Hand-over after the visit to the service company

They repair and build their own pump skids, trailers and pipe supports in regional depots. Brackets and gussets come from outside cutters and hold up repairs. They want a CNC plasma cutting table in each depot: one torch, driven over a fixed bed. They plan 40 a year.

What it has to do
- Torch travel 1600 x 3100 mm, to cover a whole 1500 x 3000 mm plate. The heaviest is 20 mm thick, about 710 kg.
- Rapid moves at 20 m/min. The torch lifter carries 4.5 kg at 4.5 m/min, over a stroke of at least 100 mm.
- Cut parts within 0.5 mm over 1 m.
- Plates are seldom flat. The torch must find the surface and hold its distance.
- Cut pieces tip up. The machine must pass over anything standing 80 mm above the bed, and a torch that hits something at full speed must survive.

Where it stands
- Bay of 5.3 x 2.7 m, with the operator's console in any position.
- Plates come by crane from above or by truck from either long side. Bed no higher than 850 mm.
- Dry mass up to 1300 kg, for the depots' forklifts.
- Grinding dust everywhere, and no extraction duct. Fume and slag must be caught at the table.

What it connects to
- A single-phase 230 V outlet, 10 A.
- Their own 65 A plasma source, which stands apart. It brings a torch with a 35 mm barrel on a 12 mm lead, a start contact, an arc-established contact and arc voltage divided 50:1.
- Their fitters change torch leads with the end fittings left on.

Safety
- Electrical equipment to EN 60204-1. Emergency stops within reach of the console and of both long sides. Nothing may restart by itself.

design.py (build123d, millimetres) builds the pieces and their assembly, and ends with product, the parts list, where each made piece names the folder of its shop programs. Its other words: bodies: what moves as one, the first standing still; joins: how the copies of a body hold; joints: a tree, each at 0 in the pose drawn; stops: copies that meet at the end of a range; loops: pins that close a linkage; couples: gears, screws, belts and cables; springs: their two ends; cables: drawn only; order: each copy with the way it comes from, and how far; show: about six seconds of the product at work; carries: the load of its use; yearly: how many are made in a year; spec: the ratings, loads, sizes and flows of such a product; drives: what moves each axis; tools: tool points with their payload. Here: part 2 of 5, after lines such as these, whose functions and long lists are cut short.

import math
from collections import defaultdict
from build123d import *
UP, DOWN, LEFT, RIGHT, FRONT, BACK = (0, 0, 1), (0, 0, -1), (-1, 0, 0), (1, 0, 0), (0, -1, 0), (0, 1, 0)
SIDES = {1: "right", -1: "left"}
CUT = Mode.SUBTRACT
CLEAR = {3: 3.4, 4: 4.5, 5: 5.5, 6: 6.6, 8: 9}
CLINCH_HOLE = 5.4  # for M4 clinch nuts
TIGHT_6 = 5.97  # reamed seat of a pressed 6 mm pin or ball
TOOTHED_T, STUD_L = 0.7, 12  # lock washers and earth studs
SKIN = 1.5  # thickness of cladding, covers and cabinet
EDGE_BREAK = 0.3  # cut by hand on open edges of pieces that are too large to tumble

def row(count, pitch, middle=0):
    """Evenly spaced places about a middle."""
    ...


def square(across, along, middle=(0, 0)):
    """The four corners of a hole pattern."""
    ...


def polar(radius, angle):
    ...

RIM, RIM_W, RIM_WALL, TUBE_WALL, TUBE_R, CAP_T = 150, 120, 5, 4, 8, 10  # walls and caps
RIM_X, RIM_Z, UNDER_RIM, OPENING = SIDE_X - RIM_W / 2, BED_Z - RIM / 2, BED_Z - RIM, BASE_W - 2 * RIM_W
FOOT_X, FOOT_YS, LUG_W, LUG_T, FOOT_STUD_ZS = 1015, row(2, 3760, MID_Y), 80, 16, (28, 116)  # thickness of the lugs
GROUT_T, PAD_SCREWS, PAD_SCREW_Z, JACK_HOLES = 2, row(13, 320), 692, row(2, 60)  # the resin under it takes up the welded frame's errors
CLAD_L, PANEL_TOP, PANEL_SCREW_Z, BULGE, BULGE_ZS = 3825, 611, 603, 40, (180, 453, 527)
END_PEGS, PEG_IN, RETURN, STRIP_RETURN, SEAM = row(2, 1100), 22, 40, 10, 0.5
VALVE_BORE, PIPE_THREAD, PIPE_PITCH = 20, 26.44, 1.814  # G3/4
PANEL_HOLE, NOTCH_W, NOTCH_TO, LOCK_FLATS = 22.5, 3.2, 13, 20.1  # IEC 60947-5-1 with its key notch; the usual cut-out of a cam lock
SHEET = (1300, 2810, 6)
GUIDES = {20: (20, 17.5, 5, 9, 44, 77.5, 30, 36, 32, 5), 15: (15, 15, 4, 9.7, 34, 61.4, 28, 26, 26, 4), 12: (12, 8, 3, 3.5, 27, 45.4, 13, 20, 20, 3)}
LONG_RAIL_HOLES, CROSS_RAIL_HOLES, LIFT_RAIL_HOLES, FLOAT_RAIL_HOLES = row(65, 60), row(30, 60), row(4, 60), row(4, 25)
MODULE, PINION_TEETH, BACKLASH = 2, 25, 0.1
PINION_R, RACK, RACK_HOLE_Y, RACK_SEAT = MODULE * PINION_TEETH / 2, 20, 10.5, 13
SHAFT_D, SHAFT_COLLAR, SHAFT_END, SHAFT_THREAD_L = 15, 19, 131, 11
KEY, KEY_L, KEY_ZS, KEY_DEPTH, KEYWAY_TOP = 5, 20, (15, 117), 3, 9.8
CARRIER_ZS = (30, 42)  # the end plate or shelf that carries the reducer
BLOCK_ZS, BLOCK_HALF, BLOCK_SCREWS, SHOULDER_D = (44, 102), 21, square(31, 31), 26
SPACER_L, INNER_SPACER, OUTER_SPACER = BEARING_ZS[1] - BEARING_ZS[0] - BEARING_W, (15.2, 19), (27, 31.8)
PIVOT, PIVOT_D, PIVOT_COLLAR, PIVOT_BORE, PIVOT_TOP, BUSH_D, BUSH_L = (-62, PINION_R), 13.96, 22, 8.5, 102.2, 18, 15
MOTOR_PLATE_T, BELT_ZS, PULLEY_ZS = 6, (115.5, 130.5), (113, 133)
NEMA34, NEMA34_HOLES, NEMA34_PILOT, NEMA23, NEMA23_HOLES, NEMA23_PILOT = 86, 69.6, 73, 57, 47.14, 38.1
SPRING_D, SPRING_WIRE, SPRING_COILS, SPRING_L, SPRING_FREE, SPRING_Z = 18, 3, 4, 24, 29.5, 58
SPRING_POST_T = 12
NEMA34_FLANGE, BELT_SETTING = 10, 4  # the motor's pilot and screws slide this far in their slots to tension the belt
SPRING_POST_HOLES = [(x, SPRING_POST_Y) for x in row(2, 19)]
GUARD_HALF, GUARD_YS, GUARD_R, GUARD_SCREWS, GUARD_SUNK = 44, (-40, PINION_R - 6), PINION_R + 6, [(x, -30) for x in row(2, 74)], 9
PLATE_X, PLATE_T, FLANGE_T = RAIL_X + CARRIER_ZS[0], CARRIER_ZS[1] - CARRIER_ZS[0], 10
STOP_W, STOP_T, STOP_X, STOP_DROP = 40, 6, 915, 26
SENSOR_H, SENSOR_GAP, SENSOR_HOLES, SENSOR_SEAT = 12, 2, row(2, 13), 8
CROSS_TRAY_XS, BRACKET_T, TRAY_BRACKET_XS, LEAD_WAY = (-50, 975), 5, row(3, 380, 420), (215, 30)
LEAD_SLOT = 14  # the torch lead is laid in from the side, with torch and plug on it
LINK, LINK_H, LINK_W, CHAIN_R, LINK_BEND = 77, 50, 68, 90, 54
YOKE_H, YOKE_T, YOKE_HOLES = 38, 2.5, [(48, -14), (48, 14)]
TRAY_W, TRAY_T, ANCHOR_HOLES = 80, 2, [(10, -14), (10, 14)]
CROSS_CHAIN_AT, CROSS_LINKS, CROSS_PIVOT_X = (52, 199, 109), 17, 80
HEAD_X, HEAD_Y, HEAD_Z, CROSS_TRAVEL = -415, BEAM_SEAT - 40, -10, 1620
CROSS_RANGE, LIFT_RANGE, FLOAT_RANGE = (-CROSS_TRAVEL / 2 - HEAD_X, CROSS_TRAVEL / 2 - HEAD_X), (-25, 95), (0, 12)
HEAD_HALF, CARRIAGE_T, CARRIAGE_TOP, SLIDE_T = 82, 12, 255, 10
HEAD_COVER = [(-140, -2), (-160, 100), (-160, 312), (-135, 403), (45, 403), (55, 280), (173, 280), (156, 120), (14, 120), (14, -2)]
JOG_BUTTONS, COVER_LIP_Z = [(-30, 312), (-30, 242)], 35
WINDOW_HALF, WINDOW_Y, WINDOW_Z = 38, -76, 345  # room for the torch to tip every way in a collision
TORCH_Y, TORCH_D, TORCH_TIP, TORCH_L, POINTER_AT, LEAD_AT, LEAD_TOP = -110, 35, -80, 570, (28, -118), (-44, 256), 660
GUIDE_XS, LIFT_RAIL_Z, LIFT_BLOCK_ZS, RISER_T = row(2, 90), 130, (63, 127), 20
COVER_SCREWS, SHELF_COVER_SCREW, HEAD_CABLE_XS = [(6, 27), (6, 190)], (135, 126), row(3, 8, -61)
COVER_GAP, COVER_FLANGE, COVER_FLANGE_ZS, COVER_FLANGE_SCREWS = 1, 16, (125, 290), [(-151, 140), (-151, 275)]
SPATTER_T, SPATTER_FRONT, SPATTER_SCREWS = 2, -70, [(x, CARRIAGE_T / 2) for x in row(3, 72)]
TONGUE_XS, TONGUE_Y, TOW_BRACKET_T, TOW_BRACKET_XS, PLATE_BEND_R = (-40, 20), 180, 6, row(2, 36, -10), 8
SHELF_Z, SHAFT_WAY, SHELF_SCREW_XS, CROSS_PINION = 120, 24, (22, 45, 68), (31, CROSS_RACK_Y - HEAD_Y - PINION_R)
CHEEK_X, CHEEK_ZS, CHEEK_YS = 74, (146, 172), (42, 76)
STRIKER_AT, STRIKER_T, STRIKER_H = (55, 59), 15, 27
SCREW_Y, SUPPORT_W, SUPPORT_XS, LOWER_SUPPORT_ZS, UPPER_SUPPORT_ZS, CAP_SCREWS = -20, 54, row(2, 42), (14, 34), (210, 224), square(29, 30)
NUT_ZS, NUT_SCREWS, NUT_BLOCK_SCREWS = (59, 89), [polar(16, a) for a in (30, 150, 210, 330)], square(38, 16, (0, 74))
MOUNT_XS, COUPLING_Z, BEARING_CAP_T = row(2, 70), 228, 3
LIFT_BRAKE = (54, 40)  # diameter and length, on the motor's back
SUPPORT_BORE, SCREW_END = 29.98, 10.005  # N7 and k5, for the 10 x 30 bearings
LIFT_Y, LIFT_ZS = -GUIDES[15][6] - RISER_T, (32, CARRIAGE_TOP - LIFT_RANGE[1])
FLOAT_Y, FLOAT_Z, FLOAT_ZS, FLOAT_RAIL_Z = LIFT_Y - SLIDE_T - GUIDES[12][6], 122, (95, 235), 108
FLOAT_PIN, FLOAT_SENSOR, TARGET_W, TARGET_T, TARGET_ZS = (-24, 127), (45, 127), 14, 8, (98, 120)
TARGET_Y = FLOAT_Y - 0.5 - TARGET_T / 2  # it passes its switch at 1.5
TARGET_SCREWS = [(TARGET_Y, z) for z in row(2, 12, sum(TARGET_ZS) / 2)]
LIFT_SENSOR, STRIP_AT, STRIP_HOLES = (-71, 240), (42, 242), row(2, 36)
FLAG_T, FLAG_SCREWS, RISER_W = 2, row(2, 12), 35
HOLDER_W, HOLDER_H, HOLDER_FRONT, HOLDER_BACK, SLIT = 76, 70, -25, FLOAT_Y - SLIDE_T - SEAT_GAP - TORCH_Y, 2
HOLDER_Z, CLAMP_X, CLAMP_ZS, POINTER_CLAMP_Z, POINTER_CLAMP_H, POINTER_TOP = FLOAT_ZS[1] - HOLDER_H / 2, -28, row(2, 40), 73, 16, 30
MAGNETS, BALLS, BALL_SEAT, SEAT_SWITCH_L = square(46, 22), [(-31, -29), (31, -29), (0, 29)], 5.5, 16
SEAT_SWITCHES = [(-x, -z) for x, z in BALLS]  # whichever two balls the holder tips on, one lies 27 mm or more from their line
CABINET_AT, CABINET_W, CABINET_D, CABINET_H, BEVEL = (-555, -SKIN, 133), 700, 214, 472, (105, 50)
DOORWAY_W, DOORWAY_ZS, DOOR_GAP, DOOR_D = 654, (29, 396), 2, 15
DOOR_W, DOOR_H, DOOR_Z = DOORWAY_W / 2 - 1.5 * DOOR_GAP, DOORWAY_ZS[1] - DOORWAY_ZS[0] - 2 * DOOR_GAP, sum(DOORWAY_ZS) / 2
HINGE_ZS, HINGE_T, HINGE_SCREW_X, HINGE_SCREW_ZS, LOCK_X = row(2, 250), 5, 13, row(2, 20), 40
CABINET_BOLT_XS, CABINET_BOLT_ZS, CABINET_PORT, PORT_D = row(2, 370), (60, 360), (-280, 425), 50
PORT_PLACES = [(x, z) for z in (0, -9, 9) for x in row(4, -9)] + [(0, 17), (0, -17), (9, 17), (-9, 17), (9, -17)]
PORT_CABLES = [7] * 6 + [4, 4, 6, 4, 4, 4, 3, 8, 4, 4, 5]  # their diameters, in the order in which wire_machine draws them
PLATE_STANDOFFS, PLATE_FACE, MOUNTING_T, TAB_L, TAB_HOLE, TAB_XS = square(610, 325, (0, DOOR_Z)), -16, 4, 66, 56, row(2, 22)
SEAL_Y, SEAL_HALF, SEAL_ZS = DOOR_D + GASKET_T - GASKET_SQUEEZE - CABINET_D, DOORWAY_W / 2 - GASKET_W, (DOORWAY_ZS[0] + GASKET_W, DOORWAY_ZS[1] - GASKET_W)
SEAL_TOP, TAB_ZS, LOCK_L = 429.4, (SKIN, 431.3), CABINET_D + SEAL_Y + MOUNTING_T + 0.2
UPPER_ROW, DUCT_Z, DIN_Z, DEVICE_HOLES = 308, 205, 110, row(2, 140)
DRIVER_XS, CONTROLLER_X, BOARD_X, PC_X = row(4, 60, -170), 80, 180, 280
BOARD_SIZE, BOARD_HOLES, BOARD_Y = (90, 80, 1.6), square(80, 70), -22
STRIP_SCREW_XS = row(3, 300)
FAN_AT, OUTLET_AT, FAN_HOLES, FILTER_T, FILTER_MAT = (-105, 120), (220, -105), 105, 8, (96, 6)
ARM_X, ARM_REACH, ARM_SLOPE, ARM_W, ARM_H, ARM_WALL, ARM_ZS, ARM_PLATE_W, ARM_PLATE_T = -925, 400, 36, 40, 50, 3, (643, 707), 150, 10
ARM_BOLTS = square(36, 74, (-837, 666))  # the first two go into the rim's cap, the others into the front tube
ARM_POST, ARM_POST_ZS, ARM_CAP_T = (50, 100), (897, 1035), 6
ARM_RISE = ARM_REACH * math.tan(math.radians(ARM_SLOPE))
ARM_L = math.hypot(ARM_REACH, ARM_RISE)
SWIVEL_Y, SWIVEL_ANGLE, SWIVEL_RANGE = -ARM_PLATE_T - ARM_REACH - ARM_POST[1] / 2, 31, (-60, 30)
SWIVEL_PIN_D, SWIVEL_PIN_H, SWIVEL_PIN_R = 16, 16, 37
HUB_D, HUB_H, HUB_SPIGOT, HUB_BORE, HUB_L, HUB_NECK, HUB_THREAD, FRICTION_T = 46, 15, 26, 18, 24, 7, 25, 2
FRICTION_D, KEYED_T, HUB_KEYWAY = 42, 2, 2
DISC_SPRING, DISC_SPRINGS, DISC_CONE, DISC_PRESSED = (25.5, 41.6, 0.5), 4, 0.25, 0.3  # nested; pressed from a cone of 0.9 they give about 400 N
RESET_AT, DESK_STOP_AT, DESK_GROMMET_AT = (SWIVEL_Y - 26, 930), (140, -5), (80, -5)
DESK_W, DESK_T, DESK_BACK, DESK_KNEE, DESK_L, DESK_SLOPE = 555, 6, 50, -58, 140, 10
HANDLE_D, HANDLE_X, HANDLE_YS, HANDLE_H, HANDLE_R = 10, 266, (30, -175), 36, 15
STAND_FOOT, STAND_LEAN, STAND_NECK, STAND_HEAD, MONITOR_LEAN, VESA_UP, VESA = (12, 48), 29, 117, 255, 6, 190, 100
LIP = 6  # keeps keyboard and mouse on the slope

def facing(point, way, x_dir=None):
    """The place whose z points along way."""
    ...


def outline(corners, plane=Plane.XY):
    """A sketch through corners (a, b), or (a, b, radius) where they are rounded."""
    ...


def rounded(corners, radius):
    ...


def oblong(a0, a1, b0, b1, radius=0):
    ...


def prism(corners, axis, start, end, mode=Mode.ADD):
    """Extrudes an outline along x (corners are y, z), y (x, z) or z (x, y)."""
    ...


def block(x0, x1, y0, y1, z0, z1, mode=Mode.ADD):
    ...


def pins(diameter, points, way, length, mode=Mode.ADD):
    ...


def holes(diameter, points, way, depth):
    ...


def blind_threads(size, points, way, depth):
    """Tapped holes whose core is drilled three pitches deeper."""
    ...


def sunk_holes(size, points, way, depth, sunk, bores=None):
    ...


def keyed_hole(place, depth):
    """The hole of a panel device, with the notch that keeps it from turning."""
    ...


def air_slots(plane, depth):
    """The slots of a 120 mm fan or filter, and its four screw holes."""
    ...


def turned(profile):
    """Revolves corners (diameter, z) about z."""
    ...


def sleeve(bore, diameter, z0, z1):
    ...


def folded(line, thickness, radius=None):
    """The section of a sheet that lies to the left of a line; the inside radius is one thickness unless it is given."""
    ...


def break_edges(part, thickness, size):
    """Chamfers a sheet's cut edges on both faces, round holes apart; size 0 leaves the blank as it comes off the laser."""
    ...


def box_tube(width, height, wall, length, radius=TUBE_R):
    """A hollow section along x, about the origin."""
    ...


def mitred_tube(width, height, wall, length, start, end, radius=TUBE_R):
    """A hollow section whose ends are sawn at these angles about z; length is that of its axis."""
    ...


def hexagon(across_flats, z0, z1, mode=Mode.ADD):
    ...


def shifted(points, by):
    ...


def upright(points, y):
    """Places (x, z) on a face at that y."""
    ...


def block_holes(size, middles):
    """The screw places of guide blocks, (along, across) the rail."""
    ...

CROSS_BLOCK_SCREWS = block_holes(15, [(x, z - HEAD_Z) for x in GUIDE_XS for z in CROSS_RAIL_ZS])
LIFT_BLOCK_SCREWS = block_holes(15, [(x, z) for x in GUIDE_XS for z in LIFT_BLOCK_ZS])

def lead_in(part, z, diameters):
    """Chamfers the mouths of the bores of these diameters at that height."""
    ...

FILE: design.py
SLEEVE_PROFILE = [(PIVOT_COLLAR, CARRIER_ZS[1]), (PIVOT_COLLAR, BLOCK_ZS[0]), (PIVOT_D, BLOCK_ZS[0]), (PIVOT_D, PIVOT_TOP - 0.5), (PIVOT_D - 1, PIVOT_TOP)]


def make_pivot_sleeve():
    with BuildPart() as part:
        turned([(PIVOT_BORE, CARRIER_ZS[1]), *SLEEVE_PROFILE, (PIVOT_BORE, PIVOT_TOP)])
    return part.part


def ring(bore, diameter, height):
    with BuildPart() as part:
        sleeve(bore, diameter, 0, height)
    return part.part


def make_inner_spacer():
    return ring(*INNER_SPACER, SPACER_L)


def make_outer_spacer():
    return ring(*OUTER_SPACER, SPACER_L)


def make_mesh_spring():  # a coil spring, drawn as the tube that it fills
    return ring(SPRING_D - 2 * SPRING_WIRE, SPRING_D, SPRING_L)


def make_spring_post():
    with BuildPart() as part:
        block(-15, 15, -SPRING_POST_T / 2, SPRING_POST_T / 2, 0, 30)
        blind_threads(5, [(x, 0, 0) for x, _ in SPRING_POST_HOLES], UP, 10)
        holes(6, [(0, -SPRING_POST_T / 2, SPRING_Z - CARRIER_ZS[1])], BACK, SPRING_POST_T)
    return part.part


def make_pinion_guard():
    """Fills the channel between rim and end plate round a bridge pinion, up to 4 mm under the rack, and pushes fingers ahead of it."""
    (low, high), half, r = GUARD_YS, GUARD_HALF, GUARD_R
    with BuildPart() as part:
        prism(rounded([(-half, high), (-half, low), (half, low), (half, high), (r, high), (r, -r, r - 3), (-r, -r, r - 3), (-r, high)], 3), "z", -GROUT_T, CARRIER_ZS[0])
        sunk_holes(5, [(*p, -GROUT_T) for p in GUARD_SCREWS], UP, GROUT_T + CARRIER_ZS[0], GROUT_T + GUARD_SUNK)
    return part.part


# The carriage and the torch lifter

def make_carriage_plate():
    with BuildPart() as part:
        prism(oblong(-HEAD_HALF, HEAD_HALF, SPATTER_T, CARRIAGE_TOP, 4), "y", 0, CARRIAGE_T)
        sunk_holes(4, upright(CROSS_BLOCK_SCREWS, 0), BACK, CARRIAGE_T, 4.5)
        sunk_holes(5, [(x, 0, SHELF_Z + PLATE_T / 2) for x in SHELF_SCREW_XS] + [(CHEEK_X, 0, z) for z in CHEEK_ZS], BACK, CARRIAGE_T, 5.5)
        holes(4, [(x, 0, LIFT_RAIL_Z + z) for x in GUIDE_XS for z in LIFT_RAIL_HOLES], BACK, CARRIAGE_T)
        holes(5, [(x, 0, sum(zs) / 2) for x in SUPPORT_XS for zs in (LOWER_SUPPORT_ZS, UPPER_SUPPORT_ZS)], BACK, CARRIAGE_T)
        holes(3, [(LIFT_SENSOR[0], 0, LIFT_SENSOR[1] + z) for z in SENSOR_HOLES] + [(STRIP_AT[0] + x, 0, STRIP_AT[1]) for x in STRIP_HOLES], BACK, CARRIAGE_T)
        for side in SIDES:
            blind_threads(4, [(side * HEAD_HALF, y, z) for y, z in COVER_SCREWS], (-side, 0, 0), 10)
        blind_threads(5, [(x, CARRIAGE_T / 2, CARRIAGE_TOP) for x in MOUNT_XS], DOWN, 12)
        blind_threads(4, [(*p, SPATTER_T) for p in SPATTER_SCREWS], UP, 10)
    return part.part


def make_spatter_guard():
    """A floor under the ball screw and the rails of lift and float."""
    with BuildPart() as part:
        prism(oblong(2 - HEAD_HALF, HEAD_HALF - 2, SPATTER_FRONT, CARRIAGE_T, 3), "z", 0, SPATTER_T)
        holes(CLEAR[4], SPATTER_SCREWS, UP, SPATTER_T)
    return part.part


def make_shelf():
    left, right = TONGUE_XS
    with BuildPart() as part:
        prism([(13, CARRIAGE_T), (HEAD_HALF, CARRIAGE_T), (HEAD_HALF, 152, 4), (right, 152, 2), (right, TONGUE_Y), (left, TONGUE_Y), (left, 152, 2),
               (-HEAD_HALF, 152, 4), (-HEAD_HALF, 108, 4), (13, 108, 10)], "z", 0, PLATE_T)
        holes(SHAFT_WAY, [CROSS_PINION], UP, PLATE_T)
        holes(8, shifted([PIVOT], CROSS_PINION), UP, PLATE_T)
        holes(CLEAR[5], shifted(SPRING_POST_HOLES, CROSS_PINION) + [(CHEEK_X, y) for y in CHEEK_YS] + [(STRIKER_AT[0], y) for y in row(2, 20, STRIKER_AT[1])], UP, PLATE_T)
        blind_threads(5, [(x, CARRIAGE_T, PLATE_T / 2) for x in SHELF_SCREW_XS], BACK, 15)
        blind_threads(6, [(x, TONGUE_Y, PLATE_T / 2) for x in TOW_BRACKET_XS], FRONT, 12)
        for side in SIDES:
            blind_threads(4, [(side * HEAD_HALF, SHELF_COVER_SCREW[0], PLATE_T / 2)], (-side, 0, 0), 10)
    return part.part


def make_shelf_cheek():
    with BuildPart() as part:
        prism([(CARRIAGE_T, 0), (88, 0), (88, 22, 4), (36, 52, 4), (CARRIAGE_T, 52)], "x", -PLATE_T / 2, PLATE_T / 2)
        blind_threads(5, [(0, CARRIAGE_T, z - SHELF_Z - PLATE_T) for z in CHEEK_ZS], BACK, 15)
        blind_threads(5, [(0, y, 0) for y in CHEEK_YS], UP, 10)
    return part.part


def make_striker():
    with BuildPart() as part:
        block(-STRIKER_T / 2, STRIKER_T / 2, -STOP_W / 2, STOP_W / 2, -STRIKER_H, 0)
        blind_threads(5, [(0, y, 0) for y in row(2, 20)], DOWN, 10)
    return part.part


def screw_support(height, seat):
    """A block with a 30 mm bearing seat in its top."""
    with BuildPart() as part:
        prism(oblong(-SUPPORT_W / 2, SUPPORT_W / 2, SCREW_Y, -SCREW_Y, 1), "z", -height, 0)
        holes(24, [(0, 0, 0)], DOWN, height)
        holes(SUPPORT_BORE, [(0, 0, 0)], DOWN, seat)
        lead_in(part, 0, (SUPPORT_BORE,))
        holes(CLEAR[5], [(x, SCREW_Y, -height / 2) for x in SUPPORT_XS], BACK, -2 * SCREW_Y)
    return part.part


def make_lower_support():
    with BuildPart() as part:
        add(screw_support(LOWER_SUPPORT_ZS[1] - LOWER_SUPPORT_ZS[0], 14))  # bearing 3200
        blind_threads(3, CAP_SCREWS, DOWN, 8)
    return part.part


def make_upper_support():
    return screw_support(UPPER_SUPPORT_ZS[1] - UPPER_SUPPORT_ZS[0], 9)  # bearing 6200


def make_bearing_cap():
    with BuildPart() as part:
        prism(oblong(-20, 20, -19.5, 19.5, 3), "z", -BEARING_CAP_T, 0)
        holes(24, [(0, 0)], DOWN, BEARING_CAP_T)
        holes(CLEAR[3], CAP_SCREWS, DOWN, BEARING_CAP_T)
    return part.part


def make_nut_block():
    height, front = NUT_ZS[1] - NUT_ZS[0], LIFT_Y - SCREW_Y
    with BuildPart() as part:
        prism(oblong(-25, 25, front, 17, 1), "z", -height, 0)
        holes(24.1, [(0, 0, 0)], DOWN, height)
        lead_in(part, 0, (24.1,))
        blind_threads(4, NUT_SCREWS, DOWN, 10)
        blind_threads(5, [(x, front, z - NUT_ZS[1]) for x, z in NUT_BLOCK_SCREWS], BACK, 12)
    return part.part


def make_lift_motor_mount():
    with BuildPart() as part:
        prism(oblong(-43, 43, LIFT_Y - SLIDE_T, CARRIAGE_T, 3), "z", 0, SLIDE_T)
        holes(NEMA23_PILOT + 0.1, [(0, SCREW_Y)], UP, SLIDE_T)  # NEMA 23
        holes(4, square(NEMA23_HOLES, NEMA23_HOLES, (0, SCREW_Y)), UP, SLIDE_T)
        holes(CLEAR[5], [(x, CARRIAGE_T / 2) for x in MOUNT_XS], UP, SLIDE_T)
    return part.part


def make_riser():
    with BuildPart() as part:
        block(-RISER_W / 2, RISER_W / 2, 0, RISER_T, LIFT_ZS[0], LIFT_ZS[1] - 2)
        holes(CLEAR[4], upright(block_holes(15, [(0, z) for z in LIFT_BLOCK_ZS]), 0), BACK, RISER_T)
        blind_threads(3, [(-RISER_W / 2, RISER_T / 2, LIFT_BLOCK_ZS[1] + z) for z in FLAG_SCREWS], RIGHT, 8)
    return part.part


def make_home_flag():
    """Screwed to the left riser's side, it slides over the lift's home switch 7 mm before the stop."""
    x, y = GUIDE_XS[0] - RISER_W / 2, -SENSOR_H - SENSOR_GAP
    with BuildPart() as part:
        prism(folded([(x, LIFT_Y + 3), (x, y), (x - 16, y)], FLAG_T), "z", LIFT_BLOCK_ZS[1] - 12, LIFT_SENSOR[1] - LIFT_RANGE[1] + 7)
        holes(CLEAR[3], [(x, LIFT_Y + RISER_T / 2, LIFT_BLOCK_ZS[1] + z) for z in FLAG_SCREWS], LEFT, FLAG_T)
    return part.part


def make_lift_plate():
    with BuildPart() as part:
        prism(oblong(-64, 64, *LIFT_ZS, 4), "y", -SLIDE_T, 0)
        holes(CLEAR[4], upright(LIFT_BLOCK_SCREWS, 0), FRONT, SLIDE_T)
        holes(CLEAR[5], upright(NUT_BLOCK_SCREWS, 0), FRONT, SLIDE_T)
        holes(TIGHT_6, upright([FLOAT_PIN], 0), FRONT, SLIDE_T)
        holes(3, [(0, 0, FLOAT_RAIL_Z + z) for z in FLOAT_RAIL_HOLES] + [(FLOAT_SENSOR[0], 0, FLOAT_SENSOR[1] + z) for z in SENSOR_HOLES], FRONT, SLIDE_T)
    return part.part


def make_float_plate():
    (x, z), travel = FLOAT_PIN, FLOAT_RANGE[1]
    magnets, balls, switches = (upright(shifted(points, (0, HOLDER_Z)), 0) for points in (MAGNETS, BALLS, SEAT_SWITCHES))
    with BuildPart() as part:
        prism(oblong(-HOLDER_W / 2, HOLDER_W / 2, *FLOAT_ZS, 3), "y", 0, SLIDE_T)
        sunk_holes(3, upright(block_holes(12, [(0, FLOAT_Z)]), 0), BACK, SLIDE_T, 5)
        holes(6 + travel, [(x, 0, z - travel / 2)], BACK, SLIDE_T)  # the stop pin stands in it
        holes(20.1, magnets, BACK, 5)
        holes(TIGHT_6, balls, BACK, 4)
        holes(6, switches, BACK, SLIDE_T)
        blind_threads(3, [(HOLDER_W / 2, y - FLOAT_Y + SLIDE_T, z) for y, z in TARGET_SCREWS], LEFT, 8)
    return part.part


def make_float_target():
    with BuildPart() as part:
        block(0, TARGET_W, *row(2, TARGET_T, TARGET_Y), *TARGET_ZS)
        holes(CLEAR[3], [(0, y, z) for y, z in TARGET_SCREWS], RIGHT, TARGET_W)
    return part.part


HOLDER_OUTLINE, POINTER_CLAMP_OUTLINE = (oblong(-HOLDER_W / 2, HOLDER_W / 2, HOLDER_FRONT, back, 3) for back in (HOLDER_BACK, -HOLDER_FRONT))


def torch_clamp(corners, height, screw_zs):
    """A slit block that screws draw shut round the torch."""
    half, screws = height / 2, [(CLAMP_X, z) for z in screw_zs]
    with BuildPart() as part:
        prism(corners, "z", -half, half)
        holes(TORCH_D, [(0, 0, half)], DOWN, height)
        lead_in(part, half, (TORCH_D,))
        block(-HOLDER_W / 2, 0, -SLIT / 2, SLIT / 2, -half, half, CUT)
        sunk_holes(5, upright(screws, HOLDER_FRONT), BACK, -HOLDER_FRONT, 6)
        blind_threads(5, upright(screws, SLIT / 2), BACK, 12)
    return part.part


def make_torch_holder():
    with BuildPart() as part:
        add(torch_clamp(HOLDER_OUTLINE, HOLDER_H, CLAMP_ZS))
        holes(20.1, upright(MAGNETS, HOLDER_BACK), FRONT, 5)
        with Locations(*[facing(p, FRONT) for p in upright(BALLS, HOLDER_BACK)]):
            Cone(BALL_SEAT / 2, 0, BALL_SEAT / 2, align=(Align.CENTER, Align.CENTER, Align.MIN), mode=CUT)  # 45 degree ramps let the balls go
    return part.part


def make_pointer_clamp():
    half, x, y = POINTER_CLAMP_H / 2, POINTER_AT[0], POINTER_AT[1] - TORCH_Y
    with BuildPart() as part:
        add(torch_clamp(POINTER_CLAMP_OUTLINE, POINTER_CLAMP_H, [0]))
        holes(12, [(x, y, half)], DOWN, POINTER_CLAMP_H)
        lead_in(part, half, (12,))
        holes(4, [(x, HOLDER_FRONT, 0)], BACK, y - HOLDER_FRONT)
    return part.part


# The head's cover: a welded shell that comes on from the right, and a screwed left side that opens it for service

def make_head_wrap(edge_break=EDGE_BREAK):
    (y, z), (y0, z0), (y1, z1), (y2, z2) = (HEAD_COVER[k] for k in (5, 4, 1, 0))
    heel = SKIN * (y - y0) / math.hypot(y - y0, z - z0)  # its slanted end stands on the hood
    lip, (low, high) = (y2 + (y1 - y2) * (COVER_LIP_Z - z2) / (z1 - z2), COVER_LIP_Z), COVER_FLANGE_ZS
    brow, ridge = (Vector(0, *corner) for corner in HEAD_COVER[2:4])
    bevel, slant = Plane(ridge, RIGHT, Vector(RIGHT).cross(ridge - brow)), (ridge - brow).normalized()
    with BuildPart() as part:
        prism(folded([(y, z + heel), *HEAD_COVER[4:0:-1], lip], SKIN), "x", COVER_GAP - HEAD_HALF, HEAD_HALF)
        prism([(-HEAD_HALF, y1), (WINDOW_HALF, y1), (WINDOW_HALF, WINDOW_Y, 6), (-HEAD_HALF, WINDOW_Y)], "z", z0 - SKIN, z0, CUT)
        foot = (WINDOW_Z - z0) / slant.Z
        window = [(-HEAD_HALF, 0), (-HEAD_HALF, -2 * SKIN), (-WINDOW_HALF, -2 * SKIN, 3), (-WINDOW_HALF, foot, 6), (WINDOW_HALF, foot, 6), (WINDOW_HALF, 0)]
        extrude(outline(window, bevel), 4 * SKIN, both=True, mode=CUT)
        block(-HEAD_HALF, 5 - HEAD_HALF, y1, y1 + SKIN, low - 2, high + 2, CUT)
        prism(folded([(-HEAD_HALF, y1 + COVER_FLANGE), (-HEAD_HALF, y1), (10 - HEAD_HALF, y1)], SKIN), "z", low, high)
        break_edges(part, SKIN, edge_break)
        holes(CLINCH_HOLE, [(-HEAD_HALF, *p) for p in COVER_FLANGE_SCREWS], RIGHT, SKIN)
    return part.part


def make_head_hood(edge_break=EDGE_BREAK):
    y, z = HEAD_COVER[5]
    with BuildPart() as part:
        prism(folded([HEAD_COVER[7], HEAD_COVER[6], (y - 5, z)], SKIN), "x", COVER_GAP - HEAD_HALF, HEAD_HALF)
        prism(oblong(-HEAD_HALF - 4, TONGUE_XS[1] + 4, SHELF_Z - 10, SHELF_Z + 32, 4), "y", 140, 180, CUT)  # slides off past the shelf's tongue and the cables
        break_edges(part, SKIN, edge_break)
    return part.part


def head_side():
    prism(rounded(HEAD_COVER, 2 * SKIN), "x", 0, SKIN)
    holes(CLEAR[4], [(0, y, z) for y, z in (*COVER_SCREWS, SHELF_COVER_SCREW)], RIGHT, SKIN)


def make_head_side_left(edge_break=EDGE_BREAK):
    """Its tab shuts the way by which the shell passes the torch."""
    (front, top), back = HEAD_COVER[3], WINDOW_Y - 1
    with BuildPart() as part:
        head_side()
        holes(CLEAR[4], [(0, y, z) for y, z in COVER_FLANGE_SCREWS], RIGHT, SKIN)
        block(0, SKIN, front + 3, back + 2, top - 5, top, CUT)
        prism(folded([(HEAD_HALF + SKIN - WINDOW_HALF, top), (0, top), (0, top - 10)], SKIN), "y", front + 5, back)
        break_edges(part, SKIN, edge_break)
    return part.part


def make_head_side_right(edge_break=EDGE_BREAK):
    with BuildPart() as part:
        head_side()
        holes(PANEL_HOLE, [(0, y, z) for y, z in JOG_BUTTONS], RIGHT, SKIN)
        break_edges(part, SKIN, edge_break)
    return part.part


TOW_BRACKET_Z = CROSS_CHAIN_AT[2] + 2 * CHAIN_R + YOKE_H - HEAD_Z


def make_tow_bracket():
    """Stands behind the cover on the shelf's tongue, and carries the end of the cross chain and the torch lead's bush."""
    top, back, (x, y) = TOW_BRACKET_Z, TONGUE_Y + TOW_BRACKET_T, LEAD_AT
    screws = [(CROSS_PIVOT_X - along, CROSS_CHAIN_AT[1] - HEAD_Y + across, top) for along, across in YOKE_HOLES]
    with BuildPart() as part:
        prism(folded([(back, SHELF_Z - 4), (back, top), (y, top)], TOW_BRACKET_T, PLATE_BEND_R), "x", *TONGUE_XS)
        prism(oblong(x - 20, screws[0][0] + 12, back + 28, y + 20, 8), "z", top, top + TOW_BRACKET_T)
        holes(22, [(x, y, top)], UP, TOW_BRACKET_T)
        block(x - 20, x, *row(2, LEAD_SLOT, y), top, top + TOW_BRACKET_T, CUT)
        holes(5, screws, UP, TOW_BRACKET_T)
        holes(CLEAR[6], [(x, back, SHELF_Z + PLATE_T / 2) for x in TOW_BRACKET_XS], FRONT, TOW_BRACKET_T)
        holes(CLEAR[6], [(TONGUE_XS[0] + 10, back, z) for z in row(2, 40, 210)], FRONT, TOW_BRACKET_T)  # for cable ties
    return part.part


# The control cabinet

CABINET_LINE = [(-SKIN, CABINET_H), (BEVEL[0] - CABINET_D, CABINET_H), (-CABINET_D, CABINET_H - BEVEL[1]), (-CABINET_D, 0), (-SKIN, 0)]
HINGE_SCREWS = [z + dz for z in HINGE_ZS for dz in HINGE_SCREW_ZS]


def make_cabinet_wrap(edge_break=EDGE_BREAK):
    half = CABINET_W / 2 - SKIN
    with BuildPart() as part:
        prism(folded(CABINET_LINE, SKIN), "x", -half, half)
        prism(oblong(-DOORWAY_W / 2, DOORWAY_W / 2, *DOORWAY_ZS, 2), "y", -CABINET_D, SKIN - CABINET_D, CUT)
        break_edges(part, SKIN, edge_break)
        holes(CLINCH_HOLE, [(x, -CABINET_D, DOOR_Z + z) for x in row(2, DOORWAY_W + 2 * HINGE_SCREW_X) for z in HINGE_SCREWS], BACK, SKIN)
        air_slots(Plane(OUTLET_AT, RIGHT, UP), SKIN)
        holes(5, [(x, SEAL_Y - 6) for x in row(2, DOORWAY_W)], UP, SKIN)  # they drain the gutter before the seal frame
    return part.part


def make_cabinet_back():
    with BuildPart() as part:
        block(SKIN - CABINET_W / 2, CABINET_W / 2 - SKIN, -SKIN, 0, 0, CABINET_H)
        holes(CLEAR[8], [(x, 0, z) for x in CABINET_BOLT_XS for z in CABINET_BOLT_ZS], FRONT, SKIN)
        holes(8.7, upright(PLATE_STANDOFFS, 0), FRONT, SKIN)
        holes(PORT_D, upright([CABINET_PORT], 0), FRONT, SKIN)
    return part.part


def make_cabinet_side_right(edge_break=EDGE_BREAK):
    with BuildPart() as part:
        prism([(0, CABINET_H), *rounded(CABINET_LINE[1:4], 2 * SKIN), (0, 0)], "x", 0, SKIN)
        break_edges(part, SKIN, edge_break)
    return part.part


def make_cabinet_side_left(edge_break=EDGE_BREAK):
    with BuildPart() as part:
        add(make_cabinet_side_right(edge_break))
        air_slots(Plane((0, *FAN_AT), BACK, RIGHT), SKIN)
    return part.part


def make_seal_frame():
    """Welded in behind the doorway, it carries the gasket that the doors' edges press into."""
    with BuildPart() as part:
        block(SKIN - CABINET_W / 2, CABINET_W / 2 - SKIN, 0, SKIN, SKIN, SEAL_TOP)
        prism(oblong(-SEAL_HALF, SEAL_HALF, *SEAL_ZS, 2), "y", 0, SKIN, CUT)
    return part.part


def make_mullion_tab():
    with BuildPart() as part:
        block(-20, 20, 0, MOUNTING_T, 0, TAB_L)
        holes(4, [(x, 0, TAB_HOLE) for x in TAB_XS], BACK, MOUNTING_T)
    return part.part


MULLION_SCREWS = [(x, z) for x in TAB_XS for z in (TAB_ZS[0] + TAB_HOLE, TAB_ZS[1] - TAB_HOLE)]


def make_mullion():
    with BuildPart() as part:
        prism(oblong(-20, 20, SEAL_ZS[0] + 1, SEAL_ZS[1] - 1, 2), "y", 0, MOUNTING_T)
        holes(CLEAR[4], upright(MULLION_SCREWS, 0), BACK, MOUNTING_T)
    return part.part


def make_door(edge_break=EDGE_BREAK):
    """x runs from the hinge line toward the lock. The corners are welded shut before painting; the welds aren't drawn."""
    x0, x1, half, corner = DOOR_GAP, DOOR_GAP + DOOR_W, DOOR_H / 2, 2 * SKIN + 1
    with BuildPart() as part:
        prism(folded([(x0, DOOR_D), (x0, 0), (x1, 0), (x1, DOOR_D)], SKIN), "z", corner - half, half - corner)
        prism(folded([(DOOR_D, half), (0, half), (0, -half), (DOOR_D, -half)], SKIN), "x", x0 + corner, x1 - corner)
        break_edges(part, SKIN, edge_break)
        holes(CLINCH_HOLE, [(HINGE_SCREW_X, 0, z) for z in HINGE_SCREWS], BACK, SKIN)
        with BuildSketch(Plane((DOORWAY_W / 2 - LOCK_X, 0, 0), RIGHT, BACK)):
            Circle(PANEL_HOLE / 2)
            Rectangle(LOCK_FLATS, 2 * PANEL_HOLE, mode=Mode.INTERSECT)
        extrude(amount=SKIN, mode=CUT)
    return part.part


DEVICE_SCREWS = [(x, UPPER_ROW + z) for x in (*DRIVER_XS, CONTROLLER_X, PC_X) for z in DEVICE_HOLES]


def make_mounting_plate():
    with BuildPart() as part:
        prism(oblong(2 - SEAL_HALF, SEAL_HALF - 2, SEAL_ZS[0] + 2, SEAL_ZS[1] - 2, 5), "y", 0, MOUNTING_T)
        for z in DOORWAY_ZS:
            prism(oblong(-24, 24, z - 42, z + 42, 3), "y", 0, MOUNTING_T, CUT)  # passes the mullion's tabs
        holes(CLEAR[6], upright(PLATE_STANDOFFS, 0), BACK, MOUNTING_T)
        holes(4, upright(DEVICE_SCREWS + [(x, z) for x in STRIP_SCREW_XS for z in (DUCT_Z, DIN_Z)], 0), BACK, MOUNTING_T)
        holes(4.2, upright(shifted(BOARD_HOLES, (BOARD_X, UPPER_ROW)), 0), BACK, MOUNTING_T)
    return part.part


def make_interface_board():
    width, height, thickness = BOARD_SIZE
    with BuildPart() as part:
        block(-width / 2, width / 2, -height / 2, height / 2, 0, thickness)
        holes(3.2, BOARD_HOLES, UP, thickness)
    return part.part


# The console

def make_arm_plate():
    with BuildPart() as part:
        prism(oblong(-RIM_W / 2, ARM_PLATE_W - RIM_W / 2, PANEL_TOP + SEAM - RIM_Z, RIM / 2, 3), "y", -ARM_PLATE_T, 0)
        holes(CLEAR[8], [(x + RIM_X, 0, z - RIM_Z) for x, z in ARM_BOLTS], FRONT, ARM_PLATE_T)
        holes(26, [(ARM_X + RIM_X, 0, ARM_ZS[1] - RIM_Z)], FRONT, ARM_PLATE_T)
    return part.part


def make_arm_tube():
    with BuildPart() as part:
        mitred_tube(ARM_H, ARM_W, ARM_WALL, ARM_L, ARM_SLOPE, ARM_SLOPE, 2 * ARM_WALL)
    return part.part


def make_arm_post():
    with BuildPart() as part:
        box_tube(*ARM_POST, ARM_WALL, ARM_POST_ZS[1] - ARM_POST_ZS[0], 2 * ARM_WALL)
        holes(25, [(z + ARM_RISE - sum(ARM_POST_ZS) / 2, 0, ARM_POST[1] / 2) for z in ARM_ZS], DOWN, ARM_WALL)  # cable way and vent
        holes(PANEL_HOLE, [(RESET_AT[1] - sum(ARM_POST_ZS) / 2, -ARM_POST[0] / 2, RESET_AT[0] - SWIVEL_Y)], BACK, ARM_WALL)
    return part.part


def make_arm_cap():
    with BuildPart() as part:
        prism(oblong(-ARM_POST[0] / 2, ARM_POST[0] / 2, -ARM_POST[1] / 2, ARM_POST[1] / 2, 2 * ARM_WALL), "z", 0, ARM_CAP_T)
        holes(HUB_SPIGOT + 0.3, [(0, 0)], UP, ARM_CAP_T)
    return part.part


HUB_PROFILE = [(HUB_THREAD - 2, -HUB_L), (HUB_THREAD, 1 - HUB_L), (HUB_THREAD, -HUB_NECK), (HUB_SPIGOT, 0.5 - HUB_NECK), (HUB_SPIGOT, 0), (HUB_D, 0), (HUB_D, HUB_H)]

def make_swivel_hub():
    with BuildPart() as part:
        turned([(HUB_BORE, -HUB_L), *HUB_PROFILE, (HUB_BORE, HUB_H)])
        with BuildSketch(Plane.YZ.offset(HUB_THREAD / 2 - HUB_KEYWAY)):
            with Locations((0, -HUB_L)):
                SlotOverall(2 * (HUB_L - HUB_NECK), KEY, rotation=90)
        extrude(amount=KEY, mode=CUT)
    return part.part


def make_friction_washer():
    return ring(HUB_SPIGOT + 0.4, FRICTION_D, FRICTION_T)


def make_keyed_washer():
    """It turns with the hub, so that swivelling can't undo the nut."""
    with BuildPart() as part:
        sleeve(HUB_THREAD + 0.3, FRICTION_D, 0, KEYED_T)
        block(HUB_THREAD / 2 - HUB_KEYWAY + 0.2, HUB_THREAD / 2 + 1, *row(2, KEY - 0.3), 0, KEYED_T)
    return part.part


SLOPE = Pos(0, DESK_KNEE, DESK_T) * Rot(DESK_SLOPE, 0, 0)  # the top of the desk's sloping part


def make_desk(edge_break=EDGE_BREAK):
    dy, dz = polar(DESK_L, 180 + DESK_SLOPE)
    edge = (DESK_KNEE + dy, DESK_T + dz)
    with BuildPart() as part:
        prism(folded([(DESK_BACK, DESK_T), (DESK_KNEE, DESK_T), edge], DESK_T, PLATE_BEND_R), "x", -DESK_W / 2, DESK_W / 2)
        corners = [e for e in part.edges() if abs(e.length - DESK_T) < 1e-6]
        fillet(corners, 5)
        break_edges(part, DESK_T, edge_break)
        holes(HUB_BORE + 1, [(0, 0)], UP, DESK_T)
        holes(10, [DESK_GROMMET_AT], UP, DESK_T)
        keyed_hole(Pos(*DESK_STOP_AT, DESK_T), DESK_T)
    return part.part


def make_desk_lip():
    with BuildPart() as part:
        block(10 - DESK_W / 2, DESK_W / 2 - 10, 0, LIP, 0, LIP)
    return part.part


def make_swivel_pin():
    with BuildPart() as part:
        pins(SWIVEL_PIN_D, [(0, 0)], UP, SWIVEL_PIN_H)
    return part.part


def make_stop_disc():
    """Doubles the desk round the hub; the pin runs in its slot."""
    with BuildPart() as part:
        pins(100, [(0, -5)], DOWN, DESK_T)
        holes(HUB_D + 0.2, [(0, 0)], DOWN, DESK_T)
        with BuildSketch():
            with BuildLine(mode=Mode.PRIVATE):
                track = CenterArc((0, 0), SWIVEL_PIN_R, -90 - SWIVEL_ANGLE - SWIVEL_RANGE[1], SWIVEL_RANGE[1] - SWIVEL_RANGE[0])
            SlotArc(track, SWIVEL_PIN_D + 0.8)
        extrude(amount=DESK_T, dir=DOWN, mode=CUT)
    return part.part


def handle_line():
    """Corners (y, z) of a handle: up from the flat of the desk, forward, and down square onto its slope."""
    back, front = HANDLE_YS
    foot, top = ((SLOPE * Pos(0, front - DESK_KNEE, h)).position for h in (0, HANDLE_H))
    return [(back, DESK_T), (back, DESK_T + HANDLE_H), (top.Y, top.Z), (foot.Y, foot.Z)]


def make_handle():
    line = [(0, y, z) for y, z in handle_line()]
    with BuildPart() as part:
        with BuildLine():
            FilletPolyline(*line, radius=HANDLE_R)
        with BuildSketch(Plane(line[0])):
            Circle(HANDLE_D / 2)
        sweep()
    return part.part


NECK = Pos(0, STAND_FOOT[1], 2 * DESK_T) * Rot(90 - STAND_LEAN, 0, 0)  # the front of the stand's neck, y up along it
VESA_FACE = NECK * Pos(0, STAND_NECK) * Rot(STAND_LEAN - MONITOR_LEAN, 0, 0)


def make_monitor_stand(edge_break=EDGE_BREAK):
    knee, top = VESA_FACE.position, (VESA_FACE * Pos(0, STAND_HEAD)).position
    half, waist = 62, 33
    with BuildPart() as part:
        prism(folded([(top.Y, top.Z), (knee.Y, knee.Z), (STAND_FOOT[1], 2 * DESK_T), (STAND_FOOT[0], 2 * DESK_T)], DESK_T, PLATE_BEND_R), "x", -half, half)
        for side in SIDES:
            lower = [(side * half, 14), (side * waist, 66, 90), (side * waist, STAND_NECK + 8), (side * 70, STAND_NECK + 8), (side * 70, 14)]
            upper = [(side * waist, -8), (side * waist, 28, 30), (side * half, 70), (side * 70, 70), (side * 70, -8)]
            extrude(outline(lower, Plane(NECK)), 10, both=True, mode=CUT)
            extrude(outline(upper, Plane(VESA_FACE)), 10, both=True, mode=CUT)
        break_edges(part, DESK_T, edge_break)
        with Locations(*[VESA_FACE * Pos(x, y) for x, y in square(VESA, VESA, (0, VESA_UP))]):
            Cylinder(CLEAR[4] / 2, 4 * DESK_T, mode=CUT)  # VESA 100
    return part.part


# Bought parts

def make_screw(kind, size, length):
    head, height, key = {"Cap": {3: (5.5, 3, 2.5), 4: (7, 4, 3), 5: (8.5, 5, 4), 6: (10, 6, 5), 8: (13, 8, 6)},
                         "Button": {3: (5.7, 1.65, 2), 4: (7.6, 2.2, 2.5), 5: (9.5, 2.75, 3), 6: (10.5, 3.3, 4), 8: (14, 4.4, 5)},
                         "Set": {4: (4, 0, 2), 6: (6, 0, 3)}}[kind][size]
    top = {"Cap": [(head, 0), (head, height)], "Button": [(head, 0), (head, 0.15 * height), (0.8 * head, 0.55 * height), (0.45 * head, height)], "Set": []}[kind]
    with BuildPart() as part:
        turned([(0, -length), (size, -length), (size, 0), *top, (0, height)])
        hexagon(key, height - 0.55 * (height or size), height, CUT)
    return part.part


def make_nut(size, flats, height):
    with BuildPart() as part:
        turned([(size, 0), (flats, 0), (1.2 * flats, 0.08 * flats), (1.2 * flats, height - 0.08 * flats), (flats, height), (size, height)])
        hexagon(flats + 0.02, 0, height, Mode.INTERSECT)
    return part.part


def make_flange_nut():
    with BuildPart() as part:
        add(make_nut(5, 8, 5))
        sleeve(5, 11.8, 0, 1)
    return part.part


def make_disc_spring():
    (bore, diameter, thickness), cone = DISC_SPRING, DISC_CONE + DISC_PRESSED
    with BuildPart() as part:
        turned([(bore, 0), (diameter, cone), (diameter, cone + thickness), (bore, thickness)])
    return part.part


def make_dowel(length):
    with BuildPart() as part:
        turned([(0, 0), (4.8, 0), (6, 0.6), (6, length - 0.6), (4.8, length), (0, length)])
    return part.part


def make_weld_stud():
    with BuildPart() as part:
        turned([(0, 0), (6, 0), (6, STUD_L - 0.5), (5, STUD_L), (0, STUD_L)])
    return part.part


def make_key():
    with BuildPart() as part:
        with BuildSketch(Plane.YZ):
            SlotOverall(KEY_L, KEY, rotation=90)
        extrude(amount=KEY)
    return part.part


def make_ball():
    with BuildPart() as part:
        Sphere(3)
    return part.part


def make_magnet():
    with BuildPart() as part:
        pins(20, [(0, 0)], UP, 5)
    return part.part


def make_grommet(hole, wall):
    with BuildPart() as part:
        turned([(hole - 5, -2), (hole + 4, -2), (hole + 4, 0), (hole, 0), (hole, wall), (hole + 2, wall), (hole, wall + 2), (hole - 5, wall + 2)])
    return part.part


def make_port_seal():
    """Putty that fills the grommet of the cabinet's port round every cable."""
    depth = 2 * SKIN + 4
    with BuildPart() as part:
        pins(PORT_D - 5, [(0, 0, 0)], BACK, depth)
        for (x, z), diameter in zip(PORT_PLACES, PORT_CABLES):
            holes(diameter, [(x, 0, z)], BACK, depth)
    return part.part


def make_slit_grommet():
    with BuildPart() as part:
        add(make_grommet(25, BRACKET_T))
        block(0, 25, -0.2, 0.2, -2, BRACKET_T + 2, CUT)
    return part.part


def rail_section(size, play=0):
    width, height = GUIDES[size][:2]
    right = [(width / 2 + play, 0), (width / 2 + play, 0.4 * height), (0.38 * width + play, 0.52 * height), (0.38 * width + play, 0.66 * height),
             (width / 2 + play, 0.78 * height), (width / 2 + play, height + play)]
    return right + [(-y, z) for y, z in right[::-1]]


def make_rail(size, length, places, bores=None):
    _, height, screw, seat = GUIDES[size][:4]
    with BuildPart() as part:
        prism(rail_section(size), "x", -length / 2, length / 2)
        sunk_holes(screw, [(x, 0, height) for x in places], DOWN, height, height - seat, bores)
    return part.part


def make_guide_block(size):
    width, length, top, _, _, screw = GUIDES[size][4:]
    with BuildPart() as part:
        block(-0.34 * length, 0.34 * length, -width / 2, width / 2, 0.2 * top, top)
        block(-length / 2, length / 2, 0.5 - width / 2, width / 2 - 0.5, 0.2 * top, top - 1)  # end caps with wipers
        prism(rail_section(size, 0.06), "x", -length / 2, length / 2, CUT)
        holes(screw, [(*p, top) for p in block_holes(size, [(0, 0)])], DOWN, BLOCK_THREAD[size])
    return part.part


BLOCK_THREAD = {20: 6, 15: 5, 12: 3.5}


def make_rack(teeth, places, bores=None):
    pitch, lean = math.pi * MODULE, math.tan(math.radians(20))
    half, root = teeth * pitch / 2, 1.25 * MODULE
    tooth = [(-pitch / 4 - root * lean, root), (-pitch / 4 + MODULE * lean, -MODULE), (pitch / 4 - MODULE * lean, -MODULE), (pitch / 4 + root * lean, root)]
    with BuildPart() as part:
        prism([(-half, root), *[(x + dx, y) for x in row(teeth, pitch) for dx, y in tooth], (half, root), (half, RACK - MODULE), (-half, RACK - MODULE)], "z", 0, RACK)
        sunk_holes(5, [(x, RACK_HOLE_Y, RACK) for x in places], DOWN, RACK, RACK - RACK_SEAT, bores)
    return part.part


def make_axis_motor():
    """NEMA 34; the flange's face is z = 0."""
    half = NEMA34 / 2
    with BuildPart() as part:
        prism(oblong(-half, half, -half, half, 6), "z", -80, 0)
        for x, y in square(NEMA34, NEMA34):
            prism(oblong(x - 15, x + 15, y - 15, y + 15, 6), "z", -80, -NEMA34_FLANGE, CUT)
        pins(NEMA34_PILOT, [(0, 0)], UP, 2)
        holes(14.1, [(0, 0, 2)], DOWN, 72)
        holes(50.4, [(0, 0, -14.8)], DOWN, 45.4)
        holes(6.5, square(NEMA34_HOLES, NEMA34_HOLES), DOWN, NEMA34_FLANGE)
    return part.part


def make_axis_rotor():
    with BuildPart() as part:
        turned([(0, -69), (14, -69), (14, -60), (50, -60), (50, -15), (14, -15), (14, 31.5), (13, 32), (0, 32)])
        block(4, 9, -KEY / 2, KEY / 2, 6, 30)
    return part.part


def make_lift_motor():
    """NEMA 23 with a brake on its back; the flange's face is z = 0."""
    half, corners = NEMA23 / 2, square(NEMA23_HOLES, NEMA23_HOLES)
    with BuildPart() as part:
        prism(oblong(-half, half, -half, half, 4), "z", -76, 0)
        for x, y in square(NEMA23, NEMA23):
            prism(oblong(x - 10, x + 10, y - 10, y + 10, 4), "z", -76, -5, CUT)
        pins(NEMA23_PILOT, [(0, 0)], UP, 1.6)
        pins(LIFT_BRAKE[0], [(0, 0, -76)], DOWN, LIFT_BRAKE[1])
        holes(8.1, [(0, 0, 1.6)], DOWN, 70)
        holes(30.4, [(0, 0, -11.8)], DOWN, 48.4)
        holes(CLEAR[4], corners, DOWN, 5)
    return part.part


def make_lift_rotor():
    with BuildPart() as part:
        turned([(0, -67), (8, -67), (8, -60), (30, -60), (30, -12), (8, -12), (8, 21), (0, 21)])
    return part.part


def pulley_radius(teeth):
    """Outside radius of an HTD 5M pulley."""
    return teeth * 5 / math.tau - 0.57


def pulley_rim(teeth, low, high):
    pins(2 * pulley_radius(teeth), [(0, 0, low)], UP, high - low)
    holes(3.1, [(*polar(pulley_radius(teeth) - 0.6, 360 * k / teeth), low) for k in range(teeth)], UP, high - low)


def make_motor_pulley():
    low, high = PULLEY_ZS
    with BuildPart() as part:
        pulley_rim(20, low + 1.5, high - 1.5)
        pins(36, [(0, 0, low), (0, 0, high - 1.5)], UP, 1.5)
        pins(26, [(0, 0, low)], DOWN, 8)
        holes(14, [(0, 0, high)], DOWN, 30)
        block(0, 9.3, -KEY / 2, KEY / 2, low - 8, high, CUT)
        holes(4, [(-13, 0, low - 4)], RIGHT, 8)
    return part.part


def make_shaft_pulley():
    low, high = PULLEY_ZS
    with BuildPart() as part:
        pulley_rim(60, low, high)
        turned([(0, BLOCK_ZS[1]), (20, BLOCK_ZS[1]), (20, BLOCK_ZS[1] + 1), (24, BLOCK_ZS[1] + 1), (24, low), (0, low)])
        holes(SHAFT_D, [(0, 0, high)], DOWN, high)
        block(0, KEYWAY_TOP - 0.2, -KEY / 2, KEY / 2, BLOCK_ZS[1], high, CUT)
        holes(14, [(*polar(33.5, 90 * k), high) for k in range(4)], DOWN, high - low)  # a key reaches the motor's screw through the web
    return part.part


def make_belt(distance):  # only the back of the toothed belt is drawn
    large, small = pulley_radius(60), pulley_radius(20)
    angle = math.degrees(math.acos((large - small) / distance))
    with BuildPart() as part:
        for out, mode in ((1.7, Mode.ADD), (0.02, CUT)):
            (x0, y0), (x1, y1) = polar(large + out, angle), polar(small + out, angle)
            with BuildSketch(Plane.XY.offset(BELT_ZS[0])):
                with BuildLine():
                    ThreePointArc((x0, y0), (-large - out, 0), (x0, -y0))
                    Line((x0, -y0), (distance + x1, -y1))
                    ThreePointArc((distance + x1, -y1), (distance + small + out, 0), (distance + x1, y1))
                    Line((distance + x1, y1), (x0, y0))
                make_face()
            extrude(amount=BELT_ZS[1] - BELT_ZS[0], dir=UP, mode=mode)
    return part.part


def make_ball_screw():  # without its groove and balls
    low, high = LOWER_SUPPORT_ZS[0], UPPER_SUPPORT_ZS[1]
    with BuildPart() as part:
        turned([(0, low - 8), (10, low - 8), (10, low), (SCREW_END, low), (SCREW_END, low + 14), (12, low + 14), (12, high - 9), (SCREW_END, high - 9),
                (SCREW_END, high + 2), (8, high + 2), (8, COUPLING_Z + 14), (0, COUPLING_Z + 14)])
    return part.part


def make_ball_nut():
    with BuildPart() as part:
        turned([(12.1, -27), (24, -27), (24, 0), (40, 0), (40, 8), (12.1, 8)])
        block(-20, 20, -15, 15, -27, 8, Mode.INTERSECT)
        holes(CLEAR[4], NUT_SCREWS, UP, 8)
    return part.part


def make_coupling():  # without its slits and two clamp screws
    with BuildPart() as part:
        turned([(8, 0), (25, 0), (25, 10), (21, 10), (21, 20), (25, 20), (25, 30), (8, 30)])
    return part.part


def make_torch():  # electrode, nozzle and air passage are left out
    with BuildPart() as part:
        turned([(0, 24), (24, 24), (28, 34), (28, 66), (TORCH_D, 72), (TORCH_D, 400), (22, 412), (22, 468), (20, 468), (20, 492), (18, 492), (13, TORCH_L), (0, TORCH_L)])
    return part.part


def make_torch_shield():
    with BuildPart() as part:
        turned([(2, 0), (9, 0), (20, 14), (20, 24), (2, 24)])
    return part.part


def make_torch_nut():
    with BuildPart() as part:
        hexagon(32, 468, 492)
        holes(20, [(0, 0, 468)], UP, 24)
    return part.part


def make_pointer():
    with BuildPart() as part:
        turned([(0, -128), (12, -128), (18, -121), (18, -POINTER_CLAMP_H / 2), (11.96, -POINTER_CLAMP_H / 2), (11.96, POINTER_TOP), (0, POINTER_TOP)])
    return part.part


def make_sensor():
    with BuildPart() as part:
        block(-10.5, 10.5, -6, 6, 0, SENSOR_H)
        sunk_holes(3, [(x, 0, SENSOR_H) for x in SENSOR_HOLES], DOWN, SENSOR_H, SENSOR_H - SENSOR_SEAT)
    return part.part


def make_seat_switch():
    with BuildPart() as part:
        turned([(0, 0), (2, 0), (2, 1), (6, 1), (6, SEAT_SWITCH_L), (0, SEAT_SWITCH_L)])
    return part.part


def make_buffer(diameter, height, stud):
    with BuildPart() as part:
        turned([(0, -8), (stud, -8), (stud, 0), (diameter, 0), (diameter, height), (0, height)])
    return part.part


def make_terminal_strip():
    with BuildPart() as part:
        block(-22, 22, -9, 9, 0, 4)
        block(-14, 14, -9, 9, 4, 16)
        holes(2.5, [(x, y, 16) for x in row(6, 4.4) for y in row(2, 9)], DOWN, 3)
        holes(CLEAR[3], [(x, 0, 0) for x in STRIP_HOLES], UP, 4)
    return part.part


def make_chain_link():
    """Pivots at x = 0 and x = LINK; the chain curls toward +z."""
    radius, half = LINK_H / 2, LINK_W / 2
    with BuildPart() as part:
        pins(LINK_H, [(0, half, 0)], FRONT, 4.3)
        block(0, radius + 0.5, half - 4.3, half, -radius, radius)
        block(radius + 0.5, LINK - radius - 0.5, half - 9, half, -radius, radius)
        block(LINK - radius - 0.5, LINK, half - 9, half - 4.7, -radius, radius)
        pins(LINK_H, [(LINK, half - 9, 0)], BACK, 4.3)
        pins(17.6, [(LINK, half - 9, 0)], BACK, 7.6)
        holes(18, [(0, half, 0)], FRONT, 4.3)
        mirror(about=Plane.XZ)
        for z in (-radius, radius - 7):
            block(LINK / 2 - 11, LINK / 2 + 11, 9 - half, half - 9, z, z + 7)
    return part.part


def make_chain_anchor():
    with BuildPart() as part:
        add(make_chain_link())
        block(0, LINK / 2, -LINK_W / 2, LINK_W / 2, -LINK_H / 2, 4 - LINK_H / 2)
        holes(CLEAR[5], [(x, y, -LINK_H / 2) for x, y in ANCHOR_HOLES], UP, 4)
    return part.part


def make_chain_yoke():
    """The moving end: it straddles the last link, whose pivot is the y axis."""
    half = LINK_W / 2 + 0.3
    with BuildPart() as part:
        prism([(-20, 20, 18), (-20, -20, 18), (28, -YOKE_H), (68, -YOKE_H), (68, 20, 10)], "y", -half - YOKE_T, half + YOKE_T)
        block(-20, 68, -half, half, YOKE_T - YOKE_H, 20, CUT)
        holes(22, [(0, -half - YOKE_T, 0)], BACK, 2 * (half + YOKE_T))
        holes(CLEAR[5], [(*p, -YOKE_H) for p in YOKE_HOLES], UP, YOKE_T)
    return part.part


def make_yoke_bush():  # the pivot of the chain's end bracket, which is sold moulded in one with it
    with BuildPart() as part:
        turned([(18, -4.3), (36, -4.3), (36, 0.3), (22, 0.3), (22, 0.3 + YOKE_T), (18, 0.3 + YOKE_T)])
    return part.part


def make_lead_bush():
    with BuildPart() as part:
        turned([(12, -2), (22, -2), (24, 0), (22, 0), (22, TOW_BRACKET_T), (36, TOW_BRACKET_T), (36, 12), (20, 32), (12, 32)])
        block(0, 18, -0.2, 0.2, -2, 32, CUT)
    return part.part


def make_pivot_cap():
    with BuildPart() as part:
        pins(18, [(0, 0, -1)], UP, 1.5)
    return part.part


def make_foot_pad():
    with BuildPart() as part:
        turned([(0, 0), (104, 0), (108, 8), (0, 8)])
    return part.part


def make_foot_disc():
    with BuildPart() as part:
        turned([(0, 8), (110, 8), (110, 22), (100, FOOT_STUD_ZS[0]), (0, FOOT_STUD_ZS[0])])
    return part.part


def make_foot_stud():
    low, high = FOOT_STUD_ZS
    with BuildPart() as part:
        pins(16, [(0, 0, low)], UP, high - low)
        block(-5, 5, -5, 5, high, high + 10)
    return part.part


VALVE_MIDDLE = (0, 0, 20)


def make_valve_body():
    with BuildPart() as part:
        hexagon(38, -16, 56)
        pins(18, [VALVE_MIDDLE], BACK, 27.8)
        holes(PIPE_THREAD, [(0, 0, 0)], DOWN, 16)
        holes(VALVE_BORE, [(0, 0, 0)], UP, 56)
        with Locations(VALVE_MIDDLE):
            Sphere(16.05, mode=CUT)
        holes(10.1, [VALVE_MIDDLE], BACK, 28)
    return part.part


def make_valve_lever():
    """With stem and ball, standing shut."""
    with BuildPart() as part:
        with Locations(facing(VALVE_MIDDLE, RIGHT, UP)):
            Sphere(16)
        pins(10, [VALVE_MIDDLE], BACK, 28)
        holes(VALVE_BORE, [(-16, *VALVE_MIDDLE[1:])], RIGHT, 32)
        prism(oblong(-10, 95, 10, 30, 6), "y", 28, 33)
    return part.part


def make_work_sheet():
    with BuildPart() as part:
        Box(*SHEET, align=(Align.CENTER, Align.CENTER, Align.MIN))
    return part.part


def hinge_leaf(side):
    """One leaf for two M4 screws; the pin is the z axis, and the panel lies at y = HINGE_T."""
    prism(oblong(*sorted((side * 5.3, side * 21)), -18, 18, 2), "y", 0, HINGE_T)
    sunk_holes(4, [(side * HINGE_SCREW_X, 0, z) for z in HINGE_SCREW_ZS], BACK, HINGE_T, HINGE_T / 2)


def make_frame_leaf():
    with BuildPart() as part:
        hinge_leaf(-1)
        for z in (-18, 8):
            pins(9.6, [(0, 0, z)], UP, 10)
            block(-8, 0, 0, 4.5, z, z + 10)
        pins(4, [(0, 0, -8)], UP, 16)
    return part.part


def make_door_leaf():
    with BuildPart() as part:
        hinge_leaf(1)
        pins(9.6, [(0, 0, -7.8)], UP, 15.6)
        block(0, 8, 0, 4.5, -7.8, 7.8)
        holes(4.2, [(0, 0, -8)], UP, 16)
    return part.part


def panel_device(front, depth, bore=0):
    """A device for a 22.5 hole: the corners (diameter, z) of what stands out of the panel, on a threaded barrel."""
    turned([(bore, -depth), (22, -depth), (22, 0), *front, (bore, front[-1][1])])


def device_key():
    """The nose that stands in the panel's notch."""
    block(*row(2, NOTCH_W - 0.4), 0, NOTCH_TO - 0.4, 0.2 - SKIN, 0)


def make_lock_body():
    with BuildPart() as part:
        panel_device([(27, 0), (27, 2), (23, 5)], LOCK_L - 0.2, 12.2)
        for side in SIDES:
            block(*sorted((side * (LOCK_FLATS / 2 - 0.1), side * PANEL_HOLE)), -11, 11, -LOCK_L, 0, CUT)
    return part.part
